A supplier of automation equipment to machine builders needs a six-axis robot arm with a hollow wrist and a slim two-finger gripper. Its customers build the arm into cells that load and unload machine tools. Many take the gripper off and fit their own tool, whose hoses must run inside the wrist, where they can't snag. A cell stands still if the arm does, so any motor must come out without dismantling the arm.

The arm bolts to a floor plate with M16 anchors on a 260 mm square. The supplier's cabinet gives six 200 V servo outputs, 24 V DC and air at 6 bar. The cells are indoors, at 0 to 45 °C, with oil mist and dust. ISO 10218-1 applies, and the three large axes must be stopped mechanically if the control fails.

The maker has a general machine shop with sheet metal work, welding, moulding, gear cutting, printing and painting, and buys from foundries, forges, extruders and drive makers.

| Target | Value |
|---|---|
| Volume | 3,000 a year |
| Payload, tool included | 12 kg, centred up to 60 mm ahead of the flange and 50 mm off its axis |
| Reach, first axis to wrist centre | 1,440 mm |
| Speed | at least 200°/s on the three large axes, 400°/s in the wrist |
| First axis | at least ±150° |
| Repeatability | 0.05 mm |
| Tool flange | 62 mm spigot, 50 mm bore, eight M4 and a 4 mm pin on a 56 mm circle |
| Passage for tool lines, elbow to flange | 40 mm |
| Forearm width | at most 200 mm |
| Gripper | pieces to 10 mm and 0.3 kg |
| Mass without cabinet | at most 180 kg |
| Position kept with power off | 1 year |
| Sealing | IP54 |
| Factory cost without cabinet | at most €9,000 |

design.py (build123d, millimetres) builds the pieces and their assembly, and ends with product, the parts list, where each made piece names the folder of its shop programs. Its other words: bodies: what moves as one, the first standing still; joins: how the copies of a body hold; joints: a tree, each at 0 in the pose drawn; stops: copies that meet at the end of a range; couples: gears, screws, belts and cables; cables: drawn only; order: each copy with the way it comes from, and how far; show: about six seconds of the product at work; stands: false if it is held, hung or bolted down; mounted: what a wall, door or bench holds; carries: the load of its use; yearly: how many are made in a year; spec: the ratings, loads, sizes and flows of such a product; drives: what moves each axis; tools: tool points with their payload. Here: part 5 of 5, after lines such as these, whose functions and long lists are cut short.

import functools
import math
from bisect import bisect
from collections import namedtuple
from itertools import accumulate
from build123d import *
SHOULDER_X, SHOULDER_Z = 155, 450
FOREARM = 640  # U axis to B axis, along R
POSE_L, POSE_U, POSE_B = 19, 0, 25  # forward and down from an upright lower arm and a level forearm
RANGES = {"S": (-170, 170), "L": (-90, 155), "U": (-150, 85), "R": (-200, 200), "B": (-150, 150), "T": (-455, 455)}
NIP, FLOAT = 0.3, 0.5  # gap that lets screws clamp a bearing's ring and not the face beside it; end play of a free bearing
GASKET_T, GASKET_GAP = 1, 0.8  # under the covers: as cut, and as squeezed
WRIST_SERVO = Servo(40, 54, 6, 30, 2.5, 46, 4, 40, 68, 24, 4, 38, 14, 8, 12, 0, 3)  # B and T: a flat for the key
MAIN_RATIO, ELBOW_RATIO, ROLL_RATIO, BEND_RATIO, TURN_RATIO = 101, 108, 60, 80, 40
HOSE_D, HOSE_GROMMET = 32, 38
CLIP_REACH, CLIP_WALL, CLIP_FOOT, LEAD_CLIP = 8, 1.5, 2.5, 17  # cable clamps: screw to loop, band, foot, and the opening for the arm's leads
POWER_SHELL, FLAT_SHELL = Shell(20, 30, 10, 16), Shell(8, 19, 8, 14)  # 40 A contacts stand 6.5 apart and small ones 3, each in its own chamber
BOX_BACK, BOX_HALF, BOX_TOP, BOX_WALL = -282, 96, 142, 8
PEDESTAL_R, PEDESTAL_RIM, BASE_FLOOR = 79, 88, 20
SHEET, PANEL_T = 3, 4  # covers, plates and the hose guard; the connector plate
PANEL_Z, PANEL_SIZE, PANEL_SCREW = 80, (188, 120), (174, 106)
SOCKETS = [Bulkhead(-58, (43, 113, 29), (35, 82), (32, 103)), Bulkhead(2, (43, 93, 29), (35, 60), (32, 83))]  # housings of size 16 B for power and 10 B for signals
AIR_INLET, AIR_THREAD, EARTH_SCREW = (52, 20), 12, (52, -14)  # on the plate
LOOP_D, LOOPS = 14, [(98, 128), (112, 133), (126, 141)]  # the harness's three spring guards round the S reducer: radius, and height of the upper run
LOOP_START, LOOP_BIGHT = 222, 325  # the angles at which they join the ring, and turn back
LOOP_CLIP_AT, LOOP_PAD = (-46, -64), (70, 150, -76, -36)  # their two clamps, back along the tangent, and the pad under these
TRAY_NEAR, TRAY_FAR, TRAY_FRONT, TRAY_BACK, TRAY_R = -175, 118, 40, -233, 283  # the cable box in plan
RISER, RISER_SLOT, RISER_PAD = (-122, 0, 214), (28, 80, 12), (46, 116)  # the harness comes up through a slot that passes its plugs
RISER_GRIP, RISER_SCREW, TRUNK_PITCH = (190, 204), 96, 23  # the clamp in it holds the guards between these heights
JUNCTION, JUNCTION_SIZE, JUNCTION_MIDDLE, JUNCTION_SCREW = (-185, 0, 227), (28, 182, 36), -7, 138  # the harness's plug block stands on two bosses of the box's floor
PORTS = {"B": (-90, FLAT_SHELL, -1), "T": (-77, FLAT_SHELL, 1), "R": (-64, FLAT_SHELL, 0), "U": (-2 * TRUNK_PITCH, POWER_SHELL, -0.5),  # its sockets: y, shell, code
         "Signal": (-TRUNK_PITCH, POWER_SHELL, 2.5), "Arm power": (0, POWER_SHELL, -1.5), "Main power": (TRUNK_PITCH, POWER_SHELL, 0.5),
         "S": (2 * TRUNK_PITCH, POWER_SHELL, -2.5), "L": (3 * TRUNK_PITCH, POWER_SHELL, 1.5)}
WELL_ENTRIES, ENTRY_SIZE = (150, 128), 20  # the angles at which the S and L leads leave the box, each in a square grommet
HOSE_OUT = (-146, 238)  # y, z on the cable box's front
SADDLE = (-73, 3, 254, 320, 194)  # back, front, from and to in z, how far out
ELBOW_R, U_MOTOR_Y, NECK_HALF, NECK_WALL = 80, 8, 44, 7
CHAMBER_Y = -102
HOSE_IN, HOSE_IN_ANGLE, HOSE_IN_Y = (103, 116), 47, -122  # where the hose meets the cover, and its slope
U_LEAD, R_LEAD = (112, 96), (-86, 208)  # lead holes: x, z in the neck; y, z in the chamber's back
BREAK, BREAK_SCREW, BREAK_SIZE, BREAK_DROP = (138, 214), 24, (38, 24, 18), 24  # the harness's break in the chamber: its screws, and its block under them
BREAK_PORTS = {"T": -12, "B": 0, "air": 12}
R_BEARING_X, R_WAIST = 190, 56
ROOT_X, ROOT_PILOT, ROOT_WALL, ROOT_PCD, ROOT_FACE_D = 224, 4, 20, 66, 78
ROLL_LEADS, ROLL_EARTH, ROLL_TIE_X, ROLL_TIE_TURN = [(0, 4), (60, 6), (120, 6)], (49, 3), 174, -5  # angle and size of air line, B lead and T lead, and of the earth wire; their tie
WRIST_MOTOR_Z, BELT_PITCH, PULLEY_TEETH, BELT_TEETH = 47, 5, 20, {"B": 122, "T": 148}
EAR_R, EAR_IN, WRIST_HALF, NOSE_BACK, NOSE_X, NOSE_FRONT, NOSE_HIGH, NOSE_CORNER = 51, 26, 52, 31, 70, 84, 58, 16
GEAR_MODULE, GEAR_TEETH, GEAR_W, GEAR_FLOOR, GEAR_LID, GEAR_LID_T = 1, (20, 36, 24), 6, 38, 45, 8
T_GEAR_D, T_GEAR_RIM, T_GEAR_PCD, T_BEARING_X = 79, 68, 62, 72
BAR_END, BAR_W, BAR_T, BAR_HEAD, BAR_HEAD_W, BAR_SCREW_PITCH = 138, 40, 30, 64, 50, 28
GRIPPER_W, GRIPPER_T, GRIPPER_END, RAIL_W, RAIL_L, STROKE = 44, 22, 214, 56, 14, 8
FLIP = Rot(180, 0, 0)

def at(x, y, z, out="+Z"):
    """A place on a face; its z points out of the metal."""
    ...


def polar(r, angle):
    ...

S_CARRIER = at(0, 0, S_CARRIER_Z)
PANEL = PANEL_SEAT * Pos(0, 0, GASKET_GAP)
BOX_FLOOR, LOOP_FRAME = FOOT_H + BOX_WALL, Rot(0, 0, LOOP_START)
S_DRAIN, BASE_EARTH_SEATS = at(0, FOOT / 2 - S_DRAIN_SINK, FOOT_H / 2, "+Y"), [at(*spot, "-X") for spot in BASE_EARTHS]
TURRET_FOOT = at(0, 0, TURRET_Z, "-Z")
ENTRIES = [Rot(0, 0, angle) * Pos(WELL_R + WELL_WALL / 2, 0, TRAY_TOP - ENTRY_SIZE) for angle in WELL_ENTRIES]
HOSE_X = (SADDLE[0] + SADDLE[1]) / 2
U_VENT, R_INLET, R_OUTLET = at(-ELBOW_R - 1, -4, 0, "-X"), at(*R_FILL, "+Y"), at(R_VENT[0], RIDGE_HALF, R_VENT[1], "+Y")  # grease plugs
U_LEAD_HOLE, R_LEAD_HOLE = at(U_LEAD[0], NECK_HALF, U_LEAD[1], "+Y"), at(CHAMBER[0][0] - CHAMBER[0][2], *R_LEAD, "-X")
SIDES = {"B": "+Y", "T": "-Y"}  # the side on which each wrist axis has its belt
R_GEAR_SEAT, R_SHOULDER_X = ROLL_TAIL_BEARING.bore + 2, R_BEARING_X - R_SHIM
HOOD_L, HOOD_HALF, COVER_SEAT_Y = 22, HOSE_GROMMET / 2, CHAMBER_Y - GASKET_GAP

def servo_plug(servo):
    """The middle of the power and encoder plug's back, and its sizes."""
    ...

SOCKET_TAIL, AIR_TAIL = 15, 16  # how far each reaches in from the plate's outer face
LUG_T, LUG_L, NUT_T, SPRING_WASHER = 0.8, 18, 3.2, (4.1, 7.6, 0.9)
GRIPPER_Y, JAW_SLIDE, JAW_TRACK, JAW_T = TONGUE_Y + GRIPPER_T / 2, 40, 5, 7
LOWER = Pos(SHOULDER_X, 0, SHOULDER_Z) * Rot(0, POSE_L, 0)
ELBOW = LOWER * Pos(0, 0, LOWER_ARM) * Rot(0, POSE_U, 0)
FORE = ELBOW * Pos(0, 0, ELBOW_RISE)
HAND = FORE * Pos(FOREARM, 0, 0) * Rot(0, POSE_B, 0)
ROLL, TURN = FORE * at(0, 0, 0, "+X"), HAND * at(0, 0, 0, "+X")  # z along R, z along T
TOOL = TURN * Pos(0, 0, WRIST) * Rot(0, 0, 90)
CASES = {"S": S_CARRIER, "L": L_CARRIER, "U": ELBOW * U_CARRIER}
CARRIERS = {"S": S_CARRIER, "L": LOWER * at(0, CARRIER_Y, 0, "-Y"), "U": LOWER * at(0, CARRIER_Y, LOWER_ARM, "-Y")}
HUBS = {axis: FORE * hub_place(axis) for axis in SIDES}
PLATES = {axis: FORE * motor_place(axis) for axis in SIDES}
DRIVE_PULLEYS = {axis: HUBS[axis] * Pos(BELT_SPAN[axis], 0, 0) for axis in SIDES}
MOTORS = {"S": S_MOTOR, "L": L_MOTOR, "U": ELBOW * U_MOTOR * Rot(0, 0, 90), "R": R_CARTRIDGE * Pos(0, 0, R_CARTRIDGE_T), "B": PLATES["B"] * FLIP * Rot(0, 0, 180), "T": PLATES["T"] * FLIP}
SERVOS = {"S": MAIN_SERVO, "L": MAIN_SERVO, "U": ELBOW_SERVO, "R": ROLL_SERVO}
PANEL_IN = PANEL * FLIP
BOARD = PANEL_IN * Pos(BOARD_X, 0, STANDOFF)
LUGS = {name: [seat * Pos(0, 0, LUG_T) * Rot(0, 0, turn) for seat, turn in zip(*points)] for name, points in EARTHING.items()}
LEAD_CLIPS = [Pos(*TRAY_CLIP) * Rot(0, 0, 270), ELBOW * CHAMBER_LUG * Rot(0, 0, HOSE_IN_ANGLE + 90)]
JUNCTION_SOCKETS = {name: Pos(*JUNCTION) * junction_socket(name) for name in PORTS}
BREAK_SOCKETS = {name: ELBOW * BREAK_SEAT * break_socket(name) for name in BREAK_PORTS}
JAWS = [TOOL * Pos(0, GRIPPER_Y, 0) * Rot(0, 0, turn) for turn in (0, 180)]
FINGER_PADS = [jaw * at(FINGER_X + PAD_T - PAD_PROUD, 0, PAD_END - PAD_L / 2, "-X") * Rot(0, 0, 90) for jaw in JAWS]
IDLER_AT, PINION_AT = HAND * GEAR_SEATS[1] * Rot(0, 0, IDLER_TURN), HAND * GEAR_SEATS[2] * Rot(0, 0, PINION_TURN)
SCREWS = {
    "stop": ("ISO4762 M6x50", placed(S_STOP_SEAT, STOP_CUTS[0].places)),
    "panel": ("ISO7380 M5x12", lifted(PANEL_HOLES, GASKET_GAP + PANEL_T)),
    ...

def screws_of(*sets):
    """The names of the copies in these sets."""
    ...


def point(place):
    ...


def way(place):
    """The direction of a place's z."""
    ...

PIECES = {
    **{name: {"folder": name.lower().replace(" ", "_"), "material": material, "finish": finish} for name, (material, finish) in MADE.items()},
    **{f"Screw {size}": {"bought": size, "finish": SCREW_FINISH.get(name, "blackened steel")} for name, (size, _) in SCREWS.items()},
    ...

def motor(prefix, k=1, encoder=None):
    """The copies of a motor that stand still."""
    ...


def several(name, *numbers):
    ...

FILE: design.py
def earth_parts(name, parts=("lock washer", "lug", "spring washer")):
    """The washers and lugs on one piece's earth screws."""
    owners = [owner for owner, lugs in LUGS.items() for _ in lugs]
    return [f"Earth {part}-{k}" for part in parts for k, owner in enumerate(owners, 1) if owner == name]


S_STILL, L_STILL = motor("Main motor", 1, "S motor encoder-1"), motor("Main motor", 2, "L motor encoder-1")
HARNESS_PLUGS, COIL_PLUGS = [f"{name} harness plug-1" for name in PORTS], [f"{axis} coil plug-1" for axis in SIDES]
LEAD_BUSHES, FOREARM_BUSHES = ["Air line bush-1", "Twin lead bush-1", "Lead bush-1"], ["Twin lead bush-2", "Lead bush-2"]
TRAY_PLUGS = several("Drain plug", 1, 2, 3, 4)
BODIES = {
    "base": ["Base-1"],
    "turret": ["Turret-1", "Motor base-1", "Main reducer carrier-1", *S_STILL, *L_STILL, *several("Main motor O-ring", 1, 2), "Main reducer case-2", "Main case O-ring-2", *several("Diamond pin", 2, 4), "Dowel pin-1",
               "Turret lid-1", "Lid gasket-1", "Plug block-1", *HARNESS_PLUGS, "Damper-1", "Riser clamp-1", "Hose grommet-1", *several("Well grommet", 1, 2), "Carrier O-ring-1", *several("Grease plug", 6, 7),
               *TRAY_PLUGS, "Lead clamp-1", *earth_parts("turret"), *earth_parts("lid"), "Earth nut-2",
               *screws_of("S carrier", "motor base", "S motor", "L motor", "L case", "L stop", "lid", "junction", "riser", "turret clip", "turret earth", "lid earth")],
    "S rotor": ["Main motor rotor-1", "Main reducer input gear-1", *screws_of("S gear")],
    "L rotor": ["Main motor rotor-2", "Main reducer input gear-2", *screws_of("L gear")],
    "lower arm": ["Lower arm-1", "Main reducer carrier-2", "U reducer carrier-1", *several("Diamond pin", 5, 6), "Hose guard-1", "Hose clamp-1", "Shoulder cap-1", "Cap sleeve-1", *several("Grease plug", 1, 2), *several("Carrier O-ring", 2, 3),
                  *earth_parts("arm"), *screws_of("L carrier", "shoulder cap", "U carrier", "guard back", "guard front", "hose clip", "arm earth")],
    "elbow": ["Elbow housing-1", "Elbow cover-1", "Elbow gasket-1", "Hose insert-1", "U reducer case-1", "U case O-ring-1", "Diamond pin-3", *motor("U motor"), "U motor O-ring-1", *motor("R motor"), *several("R motor O-ring", 1, 2),
              "R pinion cartridge-1", "Damper-2", *several("Grease plug", 8, 9, 10), "Lead clamp-2", "U lead grommet-1", "R lead grommet-1", *earth_parts("elbow"), "R bearing outer ring-1",
              "R tail bearing outer ring-1", "Roll retainer-1", *several("R lip seal", 1, 2), "Roll cap-1", "Tail lip seal-1", "R cap O-ring-1", "R retainer O-ring-1", "Elbow plug block-1", *COIL_PLUGS,
              *screws_of("U case", "U motor", "U stop", "elbow clip", "elbow earth", "break", "R motor", "elbow cover", "R retainer", "R cap")],
    "U rotor": ["U motor rotor-1", "U reducer input gear-1", *screws_of("U gear")],
    "R rotor": ["R motor rotor-1", "R hypoid pinion-1"],
    "forearm": ["Forearm-1", "Roll shaft-1", "Dowel pin-2", "R hypoid ring gear-1", "R bearing inner ring-1", "R tail bearing inner ring-1", "R shim-1", "Seal ring-1", *LEAD_BUSHES, "Roll tie-1",
                *[copy for name in ("Forearm cover", "Forearm gasket", "Motor plate", "Wrist hub", "Hub lip seal", "Hub bearing outer ring", "Pulley bearing outer ring", "Hub wave washer") for copy in several(name, 1, 2)],
                *motor("Wrist motor", 1), *motor("Wrist motor", 2), "B belt-1", "T belt-1", "B reducer circular spline-1", "Ear bearing inner ring-1",
                "Forearm grommet-1", *FOREARM_BUSHES, *several("Hole plug", *range(1, 9)), "Driver hole plug-1", *earth_parts("forearm"),
                *screws_of("R ring gear", "root", "forearm earth", *(f"{axis} {name}" for axis in SIDES for name in ("hub", "motor", "plate", "cover")))],
    "B rotor": ["Wrist motor rotor-1", "Motor pulley-1", *screws_of("B drive pulley")],
    "T rotor": ["Wrist motor rotor-2", "Motor pulley-2", *screws_of("T drive pulley")],
    "B input": ["Bend shaft-1", "Shaft pulley-1", "B reducer wave generator-1", "Hub bearing inner ring-1", "Pulley bearing inner ring-1", *screws_of("B pulley")],
    "T input": ["Turn shaft-1", "Shaft pulley-2", "Hub bearing inner ring-2", "Pulley bearing inner ring-2", *screws_of("T pulley")],
    "wrist": ["Wrist housing-1", "B reducer flexspline-1", "Gear lid-1", "Gear lid pin-1", "Ear bearing outer ring-1", "Idler pin-1", "Pinion bearing outer ring-1", "Thrust bearing outer ring-1", "Pinion shim-1",
              "Thrust spacer-1", "Thrust plug-1", "T bearing outer ring-1", "T shim-1", "Flange retainer-1", "T retainer O-ring-1", "T lip seal-1", "Tube lip seal-1", *several("Grease plug", 3, 4),
              *screws_of("B unit", "gear lid", "T retainer")],
    "idler": ["Idler gear-1", "Needle bearing-1"],
    "T pinion": ["T hypoid pinion-1", "Pinion key-1", "Pinion gear-1", *several("Pinion nut", 1, 2), "Pinion bearing inner ring-1", "Thrust bearing inner ring-1"],
    "flange": ["Tool flange-1", "T hypoid ring gear-1", "T bearing inner ring-1", *several("Tool pin", 1, 2, 3), "Tool adapter-1", "Tool bar-1", "Gripper body-1", *screws_of("T ring gear", "adapter", "bar", "gripper")],
    **{f"jaw {k}": [f"Gripper jaw-{k}", f"Finger-{k}", f"Finger pad-{k}", *screws_of(f"finger {k}")] for k in (1, 2)},
}


def hinge(name, on, moves, place, pose=0):
    joint = {"name": name, "type": "hinge", "on": on, "moves": moves, "at": point(place), "axis": way(place)}
    return {**joint, "range": [end - pose for end in RANGES[name]]} if name in RANGES else joint


# The controller keeps each axis in its range, and the links apart; S, L and U have a hard stop just past both ends.
# Its buffer takes a slow overrun; the steel behind it takes the drive's peak torque, and is renewed after a crash at speed.
JOINTS = [
    hinge("S", "base", "turret", S_CARRIER), hinge("L", "turret", "lower arm", CARRIERS["L"] * FLIP, POSE_L), hinge("U", "lower arm", "elbow", CARRIERS["U"] * FLIP, POSE_U),
    hinge("R", "elbow", "forearm", ROLL * Pos(0, 0, R_BEARING_X)), hinge("B", "forearm", "wrist", HAND * at(0, 0, 0, "+Y"), POSE_B), hinge("T", "wrist", "flange", TURN * Pos(0, 0, T_BEARING_X)),
    *[hinge(f"{axis} rotor", on, f"{axis} rotor", MOTORS[axis]) for axis, on in (("S", "turret"), ("L", "turret"), ("U", "elbow"), ("R", "elbow"))],
    *[hinge(f"{axis} rotor", "forearm", f"{axis} rotor", DRIVE_PULLEYS[axis]) for axis in SIDES], hinge("B input", "forearm", "B input", HUBS["B"]),
    hinge("T input", "wrist", "T input", HUBS["T"]),
    hinge("idler", "wrist", "idler", IDLER_AT), hinge("T pinion", "wrist", "T pinion", PINION_AT),
    *[{"name": name, "type": "slide", "on": "flange", "moves": f"jaw {k}", "at": point(jaw * Pos(0, -JAW_TRACK, GRIPPER_END - 7)), "axis": way(jaw * at(0, 0, 0, "+X")), "range": [0, STROKE]}
      for k, name, jaw in zip((1, 2), ("grip", "second jaw"), JAWS)],
]
COUPLES = [
    {"follows": "S rotor", "drive": "S", "ratio": MAIN_RATIO - 1, "between": ["Main reducer input gear-1", "Main reducer carrier-1"], "unit": True},  # the motor rides on the carrier
    {"follows": "L rotor", "drive": "L", "ratio": MAIN_RATIO, "between": ["Main reducer input gear-2", "Main reducer carrier-2"], "unit": True},
    {"follows": "U rotor", "drive": "U", "ratio": -ELBOW_RATIO, "between": ["U reducer input gear-1", "U reducer carrier-1"], "unit": True},
    {"follows": "R rotor", "drive": "R", "ratio": ROLL_RATIO, "between": ["R hypoid pinion-1", "R hypoid ring gear-1"], "unit": True},
    {"follows": "B input", "drive": "B", "ratio": -BEND_RATIO, "between": ["B reducer wave generator-1", "B reducer flexspline-1"], "unit": True},
    {"follows": "B rotor", "drive": "B input", "between": ["Motor pulley-1", "Shaft pulley-1"], "belt": "B belt-1"},
    {"follows": "T pinion", "drive": "T", "ratio": TURN_RATIO, "between": ["T hypoid pinion-1", "T hypoid ring gear-1"], "unit": True},
    {"follows": "idler", "drive": "T pinion", "ratio": -GEAR_TEETH[2] / GEAR_TEETH[1], "between": ["Idler gear-1", "Pinion gear-1"]},
    {"follows": "T input", "drive": "idler", "ratio": -GEAR_TEETH[1] / GEAR_TEETH[0], "between": ["Turn shaft-1", "Idler gear-1"]},
    {"follows": "T rotor", "drive": "T input", "between": ["Motor pulley-2", "Shaft pulley-2"], "belt": "T belt-1"},
    {"follows": "second jaw", "drive": "grip", "ratio": 1, "between": ["Gripper jaw-2", "Gripper jaw-1"], "unit": True},
]
# Rated torque is the motor's, times the ratio and the gearing's efficiency (0.8 cycloidal, 0.7 strain wave, 0.6 hypoid), or the reducer's own limit.
DRIVES = [
    {"joint": "S", "by": ["Main motor stator-1", "Main motor rotor-1"], "rated": 575, "peak": 1500, "speed": 260, "brake": True},
    {"joint": "L", "by": ["Main motor stator-2", "Main motor rotor-2"], "rated": 580, "peak": 1500, "speed": 230, "brake": True},
    {"joint": "U", "by": ["U motor stator-1", "U motor rotor-1"], "rated": 245, "peak": 610, "speed": 260, "brake": True},
    {"joint": "R", "by": ["R motor stator-1", "R motor rotor-1"], "rated": 45, "peak": 135, "speed": 470, "brake": True},
    {"joint": "B", "by": ["Wrist motor stator-1", "Wrist motor rotor-1"], "rated": 26, "peak": 57, "speed": 470, "brake": True},
    {"joint": "T", "by": ["Wrist motor stator-2", "Wrist motor rotor-2"], "rated": 13, "peak": 38, "speed": 700, "brake": True, "with": "B"},
    {"joint": "grip", "by": ["Gripper body-1", "Gripper jaw-1"], "rated": 80, "peak": 100, "speed": 60},
]
PRESSED = [
    ("R tail bearing inner ring-1", "Roll shaft-1"), ("R lip seal-1", "Roll retainer-1"), ("R lip seal-2", "Elbow housing-1"), ("Tail lip seal-1", "Roll cap-1"), ("Drum seal-1", "Base-1"),
    *[(f"Damper-{k}", screw) for k, screw in enumerate(screws_of("L stop", "U stop"), 1)],
    *[(f"Diamond pin-{k}", seat) for k, seat in enumerate(["Base-1", "Turret-1", "Elbow housing-1", *several("Main reducer carrier", 1, 2), "U reducer carrier-1"], 1)],
    ("Dowel pin-1", "Turret-1"), ("Dowel pin-2", "Roll shaft-1"),
    *[(f"{name} bearing inner ring-{k}", shaft) for name in ("Hub", "Pulley") for k, shaft in ((1, "Bend shaft-1"), (2, "Turn shaft-1"))],
    *[(f"Hub lip seal-{k}", f"Wrist hub-{k}") for k in (1, 2)],
    ("Ear bearing outer ring-1", "Gear lid-1"), ("Idler pin-1", "Wrist housing-1"), ("Gear lid pin-1", "Wrist housing-1"), ("Needle bearing-1", "Idler gear-1"), ("Pinion key-1", "T hypoid pinion-1"),
    ("T lip seal-1", "Flange retainer-1"), ("Tube lip seal-1", "Wrist housing-1"), ("Tool pin-1", "Tool flange-1"), *[(f"Tool pin-{k}", "Tool adapter-1") for k in (2, 3)],
    *[(rubber, "Turret-1") for rubber in ("Hose grommet-1", *several("Well grommet", 1, 2), *TRAY_PLUGS)], ("U lead grommet-1", "Elbow housing-1"), ("R lead grommet-1", "Elbow housing-1"),
    *[(rubber, "Roll shaft-1") for rubber in LEAD_BUSHES],
    *[(rubber, "Forearm-1") for rubber in (*FOREARM_BUSHES, "Driver hole plug-1", *several("Hole plug", *range(1, 9)))],
]
GLUED = [*[pair for k in (1, 2) for pair in ((f"Stop pad-{k}", "Stop block-1"), (f"Finger pad-{k}", f"Finger-{k}"))], ("Forearm grommet-1", "Forearm-1")]  # the last is bedded in sealant


def run(d, *stretches, finish="black rubber"):
    """A cable through stretches (body, frame, points). A point is x, y, z, and a heading where it matters."""
    spots = [(name, (frame * Pos(*p[:3])).position, p[3:] and (frame * Pos(*p[3])).position - frame.position) for name, frame, points in stretches for p in points]
    legs = [(b[1] - a[1]).normalized() for a, b in zip(spots, spots[1:])]
    headings = [(heading or before + after).normalized() for (_, _, heading), before, after in zip(spots, legs[:1] + legs, legs + legs[-1:])]
    return {"d": d, "finish": finish, "through": [[name, [round(v, 2) for v in spot], [round(v, 4) for v in heading]] for (name, spot, _), heading in zip(spots, headings)]}


AHEAD, ASTERN, ACROSS, UPWARD, DOWNWARD = (1, 0, 0), (-1, 0, 0), (0, 1, 0), (0, 0, 1), (0, 0, -1)
LOOP_LOW, LOOP_HELD, LOOP_DRIFT = BASE_FLOOR + FLOAT + LOOP_D / 2, BOX_FLOOR + CLIP_WALL + LOOP_D / 2, 95  # the guards' level on the floor and in their clamps; the length in which they swing over to the riser
TRUNKS, TRUNK_BEND = ["Main power", "Arm power", "Signal"], 33  # one in each guard, from the inside out; their radius from the riser to their plugs
PANEL_FACE, BREAK_TURN_Y = BOX_BACK - GASKET_GAP - PANEL_T, CHAMBER_Y - 2 * BREAK_SIZE[2]
COIL_R, COIL_X, COIL_PITCH, COIL_GAP = 42, 119, 18, 6.5  # the slack coils round the roll shaft; R winds them down to a radius of 34 and up to 55


def headed(curve, *values):
    """Points on a curve, each with its heading toward rising values."""
    return [(*curve(t), tuple(Vector(curve(t + 0.5)) - Vector(curve(t - 0.5)))) for t in values]


def base_loop(k, out=0):
    """Guard k, from its clamps round the pedestal, back above itself, and up into the turret's clamp; the bight rolls as S turns. out sets a line off the guard's middle."""
    r, high, top = LOOPS[k][0] + out, LOOPS[k][1], (RISER[0] - out, PORTS[TRUNKS[k]][0])
    bend, rise, reach, end = (high - LOOP_LOW) / 2, RISER_GRIP[0] - high, math.hypot(*top), math.degrees(math.atan2(top[1], top[0])) % 360

    def nearing(left, z):
        return *polar(r + (reach - r) * max(1 - left / LOOP_DRIFT, 0) ** 2, end + math.degrees(2 * left / (r + reach))), z

    def bight(angle):
        along, up = polar(bend, angle)
        return *polar(r, LOOP_BIGHT + math.degrees(along / r)), LOOP_LOW + bend + up

    def rising(angle):
        along, up = polar(rise, angle)
        return nearing(rise - along, RISER_GRIP[0] + up)

    held = [(r, y, LOOP_HELD, ACROSS) for y in (LOOP_PAD[2], LOOP_CLIP_AT[0] + 6)] + [(r, 0, LOOP_LOW + 3, (0, 1, -0.15))]
    lower = headed(lambda a: (*polar(r, a), LOOP_LOW), *range(LOOP_START + 26, LOOP_BIGHT, 26))
    upper = headed(lambda a: (*polar(r, LOOP_BIGHT - a), high), 30, 60) + headed(lambda along: nearing(-along, high), -LOOP_DRIFT)
    return (("base", LOOP_FRAME, held), ("base", Location(), lower + headed(bight, -90, -60, -30, 0)),
            ("turret", Location(), [*headed(bight, 30, 60, 90), *upper, *headed(rising, -90, -60, -30, 0), (*top, RISER_GRIP[1], UPWARD)]))


def at_block(name, heading=UPWARD):
    """The back of a plug on the block."""
    return "turret", JUNCTION_SOCKETS[name], [(0, 0, PORTS[name][1].proud, heading)]


def from_block(name, *points):
    return at_block(name), ("turret", Location(), points)


def trunk(k, out=0):
    """Through guard k, and over from the riser's clamp to its plug."""
    x, y, z = RISER[0] - out - TRUNK_BEND, PORTS[TRUNKS[k]][0], JUNCTION[2] + JUNCTION_SIZE[2] / 2 - TRUNK_BEND
    arc = [(x + u, y, z + v, (-v, 0, u)) for u, v in (polar(TRUNK_BEND, a) for a in (0, 30, 60))]
    return *base_loop(k, out), ("turret", Location(), arc), at_block(TRUNKS[k], DOWNWARD)


def hose(u=0, v=0):
    """The hose's way from the cable box to the elbow, bowed outward for the whole range of L and U; u and v set a lead off its middle."""
    slope = (*polar(1, HOSE_IN_ANGLE), 0)
    into_cover = [(HOSE_IN[0] + k * slope[0] - u * slope[1], HOSE_IN_Y + v, HOSE_IN[1] + k * slope[1] + u * slope[0], (slope[0], 0, slope[1])) for k in (-HOOD_L - 4, 0)]
    saddle = [(HOSE_X - u, -SADDLE[4] - CLIP_WALL - HOSE_D / 2 + v, z, UPWARD) for z in SADDLE[2:4]]
    return (("turret", Location(), [(x, HOSE_OUT[0] + v, HOSE_OUT[1] + u, AHEAD) for x in (TRAY_FRONT - 20, TRAY_FRONT + 4)]),
            ("lower arm", LOWER, [(24 - u, v - 242, -44, (-0.5, -0.35, 1)), (-6 - u, v - 246, 118, (-0.25, 0.25, 1))]),
            ("lower arm", LOWER, [*saddle, (4 - u, v - 246, 500, (0.3, 0.1, 1))]), ("elbow", ELBOW, into_cover))


def dressed(d, angle):
    """A lead's way through the clamp in the cable box, the hose, and the clamp in the elbow; they lie tight round the clamps' rim."""
    middle, (u, v) = CLIP_WALL + LEAD_CLIP / 2, polar((LEAD_CLIP - d) / 2, angle)
    *along, (_, _, into_cover) = hose(u, v)
    return (("turret", LEAD_CLIPS[0], [(CLIP_REACH + middle - v, 0, middle + u, ACROSS)]), *along, ("elbow", ELBOW, into_cover[:1]),
            ("elbow", LEAD_CLIPS[1], [(CLIP_REACH + middle + u, 0, middle - v, (0, -1, 0))]))


def from_lug(body, lug):
    """The first stretch of a wire, out of a ring lug's barrel."""
    return body, lug, [(x - LUG_L, 0, 2.2, ASTERN) for x in (8, 0)]


def to_lug(body, lug):
    """The last stretch of a wire, into a ring lug's barrel."""
    return body, lug, [(x - LUG_L, 0, 2.2, AHEAD) for x in (0, 8)]


def earth(*stretches):
    return run(3, *stretches, finish="green rubber")


def through_entry(k, slant):
    """Into the S motor's well."""
    return "turret", ENTRIES[k], [(0, 0, ENTRY_SIZE / 2, (-1, slant, 0))]


def to_break(name, bend, start):
    """From the elbow's clamp by way of bend, and in half a circle under the cover from start (x, z) into the top of the block."""
    port = Vector(BREAK[0] + BREAK_PORTS[name], BREAK_TURN_Y, BREAK[1] - BREAK_DROP)
    half = (Vector(start[0], BREAK_TURN_Y, start[1]) - port) / 2
    turn = headed(lambda a: port + half * (1 + polar(1, a)[0]) - Vector(ACROSS) * polar(half.length, a)[1], *range(0, 181, 30))
    return ("elbow", ELBOW, [bend, *turn]), ("elbow", BREAK_SOCKETS[name], [(0, 0, -BREAK_SIZE[2], UPWARD)])


def from_break(name, *points):
    return ("elbow", BREAK_SOCKETS[name], [(0, 0, FLAT_SHELL.proud * (name in SIDES), UPWARD)]), ("elbow", ELBOW, points)


def roll_coil(hole, d, lane, out=0):
    """Two turns and more round the roll shaft, under the tie, and through its bush into the forearm. The air line and the earth wire share a lane, one outside the other."""
    shift, turns = COIL_GAP * lane, [270 + (735 + hole) * n / 18 for n in range(19)]
    coil = headed(lambda a: (*polar(COIL_R + out, a), COIL_X + shift + COIL_PITCH * (a - 270) / 360), *turns)
    lying = (R_WAIST + d) / 2 + 0.2
    held = [(*polar((COIL_R + out + lying) / 2, turns[-1]), coil[-1][2]), (*polar(lying + 1, hole - 36), ROLL_TIE_X - 13 + shift / 2),
            (*polar(lying, hole + ROLL_TIE_TURN), ROLL_TIE_X, (*polar(0.55, hole + 76), 1)), *[(*polar(ROOT_PCD / 2, hole), x, UPWARD) for x in (R_SHOULDER_X - 5, ROOT_X + ROOT_WALL + 1)]]
    return ("elbow", ROLL, coil[:10]), ("forearm", ROLL, [*coil[10:-1], *held])


def at_motor(body, axis, side, heading):
    """The face of a motor's plug: side is 0 for its end, and 1 or -1 along the motor."""
    (x, y, z), (deep, _, long) = servo_plug(SERVOS.get(axis, WRIST_SERVO))
    return body, MOTORS[axis], [(x - deep / 2, y, z + side * long / 2, heading) if side else (x - deep, y, z, heading)]


def socket_back(k, z=0):
    return PANEL_FACE + SOCKET_TAIL, -SOCKETS[k].x, PANEL_Z + z


def from_socket(k, z, *points):
    return "base", Location(), [(*socket_back(k, z), AHEAD), *points]


# The drives, the stop circuit and the gripper's valve stand in the cabinet
#   200 V, three phases, one servo drive a motor, through the power socket and two trunks of high-flex cores in ETFE for 150 C:
#       main power: S and L 13 A (34 A peak) on 40 A poles and 2.5 mm2, which bears 17.4 x 0.8 = 13.9 A as two enclosed circuits, even at 70 C;
#       arm power: U 6.6 A (15 A) on 40 A poles and 1.5 mm2, which bears 13.1 x 0.65 = 8.5 A among four circuits; R 2.5 A (8 A), B and T 1.6 A (5 A) on the small poles and 0.5 mm2.
#       At full speed no motor's back EMF passes 150 V. Each drive trips on overload or a hot winding, and the stop button opens two contactors ahead of the drives.
#   24 V, 3 A, one output a brake, in its motor's trunk: S and L 0.8 A, U 0.5 A, R 0.3 A, B and T 0.25 A. Without current, the brakes hold.
#   5 V, 1 A, with one serial pair an encoder, which also reports the winding's temperature, through the signal socket and the signal trunk.
#   3.6 V, 0.12 mA, from the battery board's cell, joins the signal trunk at its socket and keeps the six turn counts for two years with the cabinet off.
#   Earth: 2.5 mm2 from the power socket to the connector plate and to the base, from base to turret, from there to lid, lower arm and elbow, and from elbow to forearm.
#       These wires pass no plug, and each end has its own screw. Each power trunk and each motor's lead has an earth core as well.
#   Air, 6 bar: one tube from the plate's inlet, by the union in the elbow, to the gripper, which it opens.
#   Each trunk crosses S in its own greased spring guard of flat steel wire, 12.4 inside, with a plastic ferrule in each end. The guards are clamped on the base and on the turret,
#       so that they and not the cores pull the loop, and bend at a radius of 42 or more.
#   The trunks end in the plug block on the cable box's floor; from there one lead (phases, earth, brake, screened encoder pairs) runs to each motor's keyed plug,
#       those of B and T by way of the block in the elbow. Every lead is made and tested with its plugs on; these pass each hole on its way, and split grommets close round it.
CABLES = [
    run(9, from_socket(0, 0, (-217, 43, 64), (-186, 30, 51), (-157, 14, 40)), *trunk(0, 1.5)),  # main power trunk
    run(8, from_socket(0, -20, (-232, 45, 53), (-193, 25, 43), (-160, 5, 37)), *trunk(1, -2)),  # arm power trunk
    run(11, from_socket(1, -18, (-219, -3, 52), (-180, -9, 41)), *trunk(2), finish="grey rubber"),  # signal trunk
    *[run(LOOP_D, *base_loop(k), finish="bright steel") for k in range(len(LOOPS))],  # their spring guards
    earth(from_socket(0, 22, (-254, 33, 94), (-259, -13, 76), (-273, -22, 69)), to_lug("base", LUGS["plate"][0])),  # the plate's earth
    earth(from_socket(0, 13, (-243, 65, 83)), to_lug("base", LUGS["base"][0])),  # the base's earth
    earth(from_lug("base", LUGS["base"][1]), ("base", Location(), [(-197, 15, 43), (-168, 11, 46), (-143, 9, 43)]), *base_loop(0, -4.5),
          ("turret", Location(), [(RISER[0] + 4.5, TRUNK_PITCH, RISER[2], UPWARD), (-115, -3, 231), (-112, -34, 225)]), to_lug("turret", LUGS["turret"][0])),  # the turret's earth
    earth(from_lug("turret", LUGS["turret"][1]), ("turret", Location(), [(-140, -108, 231), (-122, -126, 242), (-108, -129, 247), (-84, -116, 263), (-112, -98, 265), (-150, -112, 264), (-166, -90, 268), (-154, -65, 272)]),
          to_lug("turret", LUGS["lid"][0])),  # the lid's earth, long enough to lay the lid aside
    earth(from_lug("turret", LUGS["turret"][2]), *dressed(3, 114), to_lug("elbow", LUGS["elbow"][0])),  # the elbow's earth
    earth(from_lug("turret", LUGS["turret"][3]), *dressed(3, 317)[:3], ("lower arm", LOWER, [(HOSE_X + 12, -SADDLE[4] - 14, SADDLE[2] - 24)]),
          to_lug("lower arm", LUGS["arm"][0])),  # the lower arm's earth, which leaves the hose at the guard
    earth(from_lug("elbow", LUGS["elbow"][1]), ("elbow", ELBOW, [(145, -82, 161), (133, -41, 156)]), *roll_coil(*ROLL_EARTH, 1, 2),
          ("forearm", FORE, [(267, -1, 29), (275, -22, 36), (280, -50, 44)]), to_lug("forearm", LUGS["forearm"][0])),  # the forearm's earth
    *[run(4, ("base", BOARD, [(17, y, 8, UPWARD), (2, y, 24)]), ("base", Location(), [(-234, -30, PANEL_Z - y), (-248, -9, PANEL_Z + 6 - y), (*socket_back(1, 10 - y), ASTERN)]), finish="grey rubber") for y in (-12.5, 15)],  # battery board
    run(10, *from_block("S", (-126, 56, 252)), through_entry(0, 0.1), ("turret", Location(), [(-70, 32, 265), (-67, 19.5, 262, (0.1, -1, -0.2))])),  # S motor
    run(10, *from_block("L", (-109, 89, 254)), through_entry(1, -0.25),
        ("turret", Location(), [(-41, 67, 267, (1, -0.12, 0.1)), (4, 76, 290), (34, 76, 345), (62, 76, 400), (84, 76, SHOULDER_Z - 19.5, (0.3, 0, 1))])),  # L motor
    run(8, *from_block("U", (-128, -63, 240), (-119, -84, 240)), *dressed(8, 167),
        ("elbow", ELBOW, [(157, -102, 160), (175, -57, 157), (130, -5, 112), (U_LEAD[0], NECK_HALF - 12, U_LEAD[1], ACROSS), (U_LEAD[0], NECK_HALF, U_LEAD[1], ACROSS), (104, 64, 93, (-0.65, 0.7, -0.28)), (86, 72, 85, (-0.92, 0, -0.39)), (15, 56, 55, (-1, -0.1, -0.2))])),  # U motor
    run(6, *from_block("R", (-125, -77, 249), (-101, -120, 242)), *dressed(6, 70),
        ("elbow", ELBOW, [(128, -109, 158), (117, -95, 182), (108, -87, 199), (90, *R_LEAD, ASTERN), (76, *R_LEAD, ASTERN), (58, -93, 205)]), at_motor("elbow", "R", -1, UPWARD)),  # R motor
    run(6, *from_block("B", (-134, -103, 245), (-104, -122, 237)), *dressed(6, 276), *to_break("B", (135, -123, 144, (0.52, -0.7, 0.48)), (141, 149))),  # B lead
    run(6, *from_block("T", (-127, -99, 251), (-111, -122, 244)), *dressed(6, 358), *to_break("T", (132, -120, 148), (135, 153))),  # T lead
    run(6, *from_break("B", (127, -46, 173)), *roll_coil(*ROLL_LEADS[1], 0), ("forearm", FORE, [(270, 24, 36), (302, 53, WRIST_MOTOR_Z), (340, 54, WRIST_MOTOR_Z)]), at_motor("forearm", "B", -1, UPWARD)),  # B motor
    run(6, *from_break("T", (123, -55, 181)), *roll_coil(*ROLL_LEADS[2], -1), at_motor("forearm", "T", 0, AHEAD)),  # T motor
    run(4, ("base", Location(), [(PANEL_FACE + AIR_TAIL, -AIR_INLET[0], PANEL_Z + AIR_INLET[1], AHEAD), (-259, -46, 96), (-253, -22, 81), (-215, -1, 59), (-174, -4, 44)]), *base_loop(1, 4),
        ("turret", Location(), [(RISER[0] - 4, 0, RISER[2], UPWARD), (-133, -8, 229), (-141, -48, 227), (-123, -91, 225)]), *dressed(4, 228),
        *to_break("air", (139, -120, 142), (148, 144)), finish="grey rubber"),  # air, to the elbow
    run(4, *from_break("air", (132, -62, 163)), *roll_coil(*ROLL_LEADS[0], 1, -1.5), ("forearm", FORE, [(310, 16, 0), (400, 0, 0, AHEAD), (FOREARM - 70, 0, 0, AHEAD)]),
        ("wrist", HAND, [(NOSE_BACK + 20, 0, 0, AHEAD)]), ("flange", TOOL, [(0, 0, 0, UPWARD), (0, 0, BAR_END + 12, UPWARD)]), finish="grey rubber"),  # air, through the hollow wrist
    run(HOSE_D, *hose(), finish="#38383a rubber"),  # the corrugated hose, which opens lengthwise, round the leads of U, R, B and T, two earth wires and the air line
]


def put(names, place=None, travel=60, **more):
    """A step of the assembly; it comes from where the place's z points."""
    step = {"put": [names] if isinstance(names, str) else names, **more}
    return step if place is None else {**step, "from": way(place), "travel": travel}


def screw_on(name, travel=None):
    size, places = SCREWS[name]
    return put(screws_of(name), places[0], travel or int(size.split("x")[1]) + 25)


def lugs_on(name, travel=20):
    return [put(earth_parts(name, [part]), LUGS[name][0], travel) for part in ("lock washer", "lug", "spring washer")]


def earth_on(name, travel=30):
    """The steps for one piece's earth screws."""
    return [*lugs_on(name, travel), screw_on(f"{name} earth", travel)]


def group(name, *steps):
    return {"group": name, "steps": list(steps)}


def rings(name, k=1):
    return [f"{name} inner ring-{k}", f"{name} outer ring-{k}"]


def motor_group(axis, still, rotor, o_ring, gear):
    return group(f"{axis} motor", put([*still, rotor]), put(o_ring, MOTORS[axis] * FLIP), put(gear, MOTORS[axis] * FLIP), screw_on(f"{axis} gear"))


def reducer_group(axis, prefix, k, o_ring, pin):
    return group(f"{axis} reducer", put([f"{prefix} case-{k}", f"{prefix} carrier-{k}"]), put(o_ring, CASES[axis] * FLIP), put(f"Diamond pin-{pin}", CASES[axis], 20))


def hub_group(axis, k, shaft):
    inner = HUBS[axis] * FLIP
    return group(f"{axis} hub", put(f"Wrist hub-{k}"), put(f"Hub lip seal-{k}", inner, 20), group(f"{axis} shaft", put(shaft), put(rings("Hub bearing", k), HUBS[axis], 35)),
                 put(f"@{axis} shaft", inner, 45), put(f"Hub wave washer-{k}", HUBS[axis], 20), put(rings("Pulley bearing", k), HUBS[axis], 20))


def wrist_motor_group(axis, k):
    return group(f"{axis} motor", put([*motor("Wrist motor", k), f"Wrist motor rotor-{k}"]), put(f"Motor plate-{k}", PLATES[axis], 25), screw_on(f"{axis} motor"),
                 put(f"Motor pulley-{k}", PLATES[axis], 25), screw_on(f"{axis} drive pulley"))


ABOVE, NEAR, FAR = Location(), at(0, 0, 0, "-Y"), at(0, 0, 0, "+Y")
# Shims are chosen on the bench. The forearm's root screws take a long bit, through the fork while it is empty. A sleeve guides the inner R seal over the shaft.
# A wrist hub's bearings are pressed by their inner rings, with the shaft standing on its end.
# The gear lid's face, and the screws that stand in grease, take liquid gasket; each gear room is greased through one plug while its other is out.
ORDER = [
    put("Base-1"), group("stop", put("Stop block-1"), put("Stop pad-1", NEAR, 10), put("Stop pad-2", FAR, 10)), put("@stop", ABOVE, 100), screw_on("stop"),
    put(several("Harness clamp", 1, 2), path=[[0, 0, 12], [-220, 0, 0]]), screw_on("base clip", 180), put("Grease plug-5", S_DRAIN, 30), *earth_on("base", 90), put("Drum seal-1", ABOVE, 30), put("Diamond pin-1", ABOVE, 70),
    reducer_group("S", "Main reducer", 1, "Main case O-ring-1", 4), put("@S reducer", ABOVE, 120), screw_on("S case"), put("Carrier O-ring-1", ABOVE, 30),
    group("turret", put("Turret-1"), put("Hose grommet-1", at(0, 0, 0, "+X"), 240), put("Dowel pin-1", TURRET_FOOT, 20), put("Motor base-1", TURRET_FOOT), screw_on("motor base"),
          put("Grease plug-6", ABOVE, 380), put("Grease plug-7", ABOVE, 30), put(TRAY_PLUGS, ABOVE, 80), put("Lead clamp-1", ABOVE, 70), screw_on("turret clip", 70), *earth_on("turret", 80),
          put("Plug block-1", path=[[0, 0, 1], [8, 0, 0], [0, 0, 70]]), screw_on("junction", 70)),
    put("@turret", ABOVE, 80), screw_on("S carrier", 400), put("Riser clamp-1", ABOVE, 100), screw_on("riser", 80),
    motor_group("S", S_STILL, "Main motor rotor-1", "Main motor O-ring-1", "Main reducer input gear-1"), put("@S motor", path=[[0, 0, 55], [-6.5, 0, 0], [0, 0, 400]]), screw_on("S motor", 400),
    put("Diamond pin-2", NEAR, 50), reducer_group("L", "Main reducer", 2, "Main case O-ring-2", 5), put("@L reducer", NEAR, 100), screw_on("L case"), screw_on("L stop"), put("Damper-1", NEAR, 30),
    put("Carrier O-ring-2", NEAR, 30), put("Lower arm-1", NEAR, 60), screw_on("L carrier"), put("Grease plug-1", NEAR, 30), put("Shoulder cap-1", NEAR, 50), put("Cap sleeve-1", NEAR, 30), screw_on("shoulder cap"),
    motor_group("L", L_STILL, "Main motor rotor-2", "Main motor O-ring-2", "Main reducer input gear-2"), put("@L motor", FAR, 200), screw_on("L motor"),

    group("elbow", put("Elbow housing-1"), put("Diamond pin-3", NEAR, 50), reducer_group("U", "U reducer", 1, "U case O-ring-1", 6), put("@U reducer", NEAR, 100), screw_on("U case"), screw_on("U stop"), put("Damper-2", NEAR, 30),
          put("Carrier O-ring-3", NEAR, 30), put("Grease plug-8", ELBOW * U_VENT, 30), put("U lead grommet-1", FAR, 30), put("R lead grommet-1", ELBOW * R_LEAD_HOLE, 120)),
    put("@elbow", FAR, 200), screw_on("U carrier"), put("Grease plug-2", NEAR, 30),
    motor_group("U", motor("U motor"), "U motor rotor-1", "U motor O-ring-1", "U reducer input gear-1"), put("@U motor", FAR, 120), screw_on("U motor"),
    group("roll shaft", put("Roll shaft-1"), put(LEAD_BUSHES, ROLL * FLIP, 20), put("Dowel pin-2", ROLL, 20), put("R hypoid ring gear-1", ROLL * FLIP, 80), screw_on("R ring gear")),
    put("@roll shaft", ROLL, 220), put(rings("R tail bearing"), ROLL * FLIP, 30),
    group("roll cap", put("Roll cap-1"), put("Tail lip seal-1", ROLL, 20), put("R cap O-ring-1", ROLL, 20)), put("@roll cap", ROLL * FLIP, 30), screw_on("R cap"),
    put("R lip seal-2", ROLL, 140), put("R shim-1", ROLL), put(rings("R bearing"), ROLL), put("Seal ring-1", ROLL, 40),
    group("roll retainer", put("Roll retainer-1"), put("R lip seal-1", ROLL, 20), put("R retainer O-ring-1", ROLL * FLIP, 20)), put("@roll retainer", ROLL, 40), screw_on("R retainer"),
    group("R pinion", put(["R pinion cartridge-1", "R hypoid pinion-1"]), put("R motor O-ring-2", FAR)), put("@R pinion", NEAR, 90),
    group("R motor", put([*motor("R motor"), "R motor rotor-1"]), put("R motor O-ring-1", FAR)), put("@R motor", NEAR, 90), screw_on("R motor"), put(several("Grease plug", 9, 10), FAR, 40),
    put("Forearm-1", ROLL, 30), screw_on("root"), put("Roll tie-1", in_place="tied"), put(FOREARM_BUSHES, ROLL, 20), put("Forearm grommet-1", FORE * FLIP, 100), put("Driver hole plug-1", ROLL, 20),
    put(several("Hole plug", 1, 2, 3, 4), FAR, 30), put(several("Hole plug", 5, 6, 7, 8), NEAR, 30),
    group("wrist", put("Wrist housing-1"), put("Tube lip seal-1", TURN, 70),
          group("pinion", put("T hypoid pinion-1"), put(rings("Pinion bearing"), NEAR, 25), put("Pinion key-1", PINION_AT * at(0, 0, 0, "+X"), 10), put("Pinion gear-1", NEAR, 25), put("Pinion nut-1", NEAR, 20)),
          put("@pinion", NEAR, 110), put("Pinion shim-1", FAR, 30), put(rings("Thrust bearing"), FAR, 30), put("Pinion nut-2", FAR, 20), put("Thrust spacer-1", FAR, 20), put("Thrust plug-1", FAR, 20),
          put(["Idler pin-1", "Gear lid pin-1"], NEAR, 35), group("idler", put("Idler gear-1"), put("Needle bearing-1", NEAR, 20)), put("@idler", NEAR, 30),
          group("gear lid", put("Gear lid-1"), put(rings("Ear bearing"), NEAR, 20)), put("@gear lid", NEAR, 25), screw_on("gear lid"),
          group("flange", put("Tool flange-1"), put(rings("T bearing"), TURN * FLIP), put("T hypoid ring gear-1", TURN * FLIP), screw_on("T ring gear"), put("Tool pin-1", TURN, 20)),
          put("T shim-1", TURN, 30), put("@flange", TURN, 70),
          group("flange retainer", put("Flange retainer-1"), put("T lip seal-1", TURN, 20), put("T retainer O-ring-1", TURN * FLIP, 20)), put("@flange retainer", TURN, 35), screw_on("T retainer"),
          put([f"B reducer {name}-1" for name in ("flexspline", "circular spline", "wave generator")], FAR, 30), screw_on("B unit"), put(several("Grease plug", 3, 4), HAND, 20)),
    put("@wrist", ROLL, 130),
    *[step for k, (axis, shaft) in enumerate((("B", "Bend shaft-1"), ("T", "Turn shaft-1")), 1) for step in (
        hub_group(axis, k, shaft), put(f"@{axis} hub", HUBS[axis], 55), screw_on(f"{axis} hub"), put(f"Shaft pulley-{k}", HUBS[axis], 25), screw_on(f"{axis} pulley"),
        wrist_motor_group(axis, k), put(f"@{axis} motor", PLATES[axis], 140), put(f"{axis} belt-1", in_place="wound"), screw_on(f"{axis} plate"))],
    *earth_on("elbow"), *earth_on("forearm"), *earth_on("arm"), group("break", put("Elbow plug block-1"), put(COIL_PLUGS, FAR, 20)), put("@break", NEAR, 40), screw_on("break"),
    put("Forearm gasket-1", FAR, 20), put("Forearm cover-1", FAR, 20), screw_on("B cover"), put("Forearm gasket-2", NEAR, 20), put("Forearm cover-2", NEAR, 20), screw_on("T cover"),
    put("Lead clamp-2", NEAR, 30), screw_on("elbow clip"), put("Elbow gasket-1", NEAR, 40), put("Hose insert-1", NEAR, 40), put("Elbow cover-1", NEAR, 60), screw_on("elbow cover"),
    put("Hose clamp-1", NEAR, 40), screw_on("hose clip"), put("Hose guard-1", NEAR, 60), screw_on("guard back"), screw_on("guard front"),
    put(HARNESS_PLUGS, path=[[10, 0, 0], [0, 0, 60]]), put(several("Well grommet", 1, 2), ABOVE, 30), put("Lid gasket-1", path=[[0, 0, 40], [-200, 0, 0]]),
    group("turret lid", put("Turret lid-1"), screw_on("lid earth"), *lugs_on("lid"), put("Earth nut-2", FLIP, 20)),
    put("@turret lid", path=[[0, 0, 40], [-200, 0, 0]]), screw_on("lid"),
    group("panel", put("Connector plate-1"), put(["Power socket-1", "Signal socket-1"], PANEL, 30), screw_on("sockets"), put("Air inlet-1", PANEL, 30), put("Air inlet nut-1", PANEL_IN, 20), screw_on("plate earth"),
          *lugs_on("plate"), put("Earth nut-1", PANEL_IN, 20),
          put(several("Standoff", 1, 2, 3, 4), PANEL_IN, 20), put("Battery board-1", PANEL_IN, 20), screw_on("board")), put("Plate gasket-1", PANEL, 20), put("@panel", PANEL, 70), screw_on("panel"),
    group("tool", put("Tool adapter-1"), put(several("Tool pin", 2, 3), TOOL, 20), put("Tool bar-1", TOOL, 20), screw_on("bar")), put("@tool", TOOL, 25), screw_on("adapter"),
    put(["Gripper body-1", *several("Gripper jaw", 1, 2)], TOOL * FAR, 30), screw_on("gripper"),
    *[step for k, (jaw, pad) in enumerate(zip(JAWS, FINGER_PADS), 1) for step in (
        group(f"finger {k}", put(f"Finger-{k}"), put(f"Finger pad-{k}", pad, 10)), put(f"@finger {k}", jaw * FAR, 20), screw_on(f"finger {k}"))],
]

product = {
    "name": "Six-axis hollow-wrist robot arm, 12 kg, 1440 mm",
    "yearly": 3000,
    "pieces": PIECES,
    "bodies": BODIES,
    "joins": [*([*pair, "press"] for pair in PRESSED), *([*pair, "glue"] for pair in GLUED), ["Roll tie-1", "Roll shaft-1", "tie"]],
    "joints": JOINTS,
    "stops": [{"joint": name, "at": end, "between": [f"Gripper jaw-{k}", "Gripper body-1"]} for k, name in ((1, "grip"), (2, "second jaw")) for end in (0, STROKE)],
    "couples": COUPLES,
    "drives": DRIVES,
    "tools": [{"on": "Tool flange-1", "at": point(TOOL), "payload_kg": 12}],
    "cables": CABLES,
    "order": ORDER,
    "show": [
        {"move": {"S": -50, "L": 10, "U": 12, "B": 24, "T": -60, "grip": STROKE}, "seconds": 1.2},
        {"move": {"L": 36, "U": 8, "B": 2}, "seconds": 0.8},
        {"move": {"grip": 0}, "seconds": 0.3},
        {"move": {"L": -15, "U": -10, "B": 30}, "seconds": 0.8},
        {"move": {"S": 125, "R": 90, "T": 180}, "seconds": 1.4},
        {"move": {"L": 30, "U": 10, "R": 0, "B": 6}, "seconds": 0.9},
        {"move": {"grip": STROKE}, "seconds": 0.3},
        {"move": {"S": 0, "L": 0, "U": 0, "B": 0, "T": 0, "grip": 0}, "seconds": 1.4},
    ],
    "carries": [{"on": ["Tool flange-1"], "newtons": 118}],
    "stands": False,  # it is anchored to the floor, inside a guarded cell
    "mounted": ["Base-1"],
    "spec": {"grams": 151000, "mates": [["Base-1", "holes 260"]],
             "loads": [{"joint": drive["joint"], "newton_metres": drive["rated"]} for drive in DRIVES if drive["joint"] in RANGES]},
}
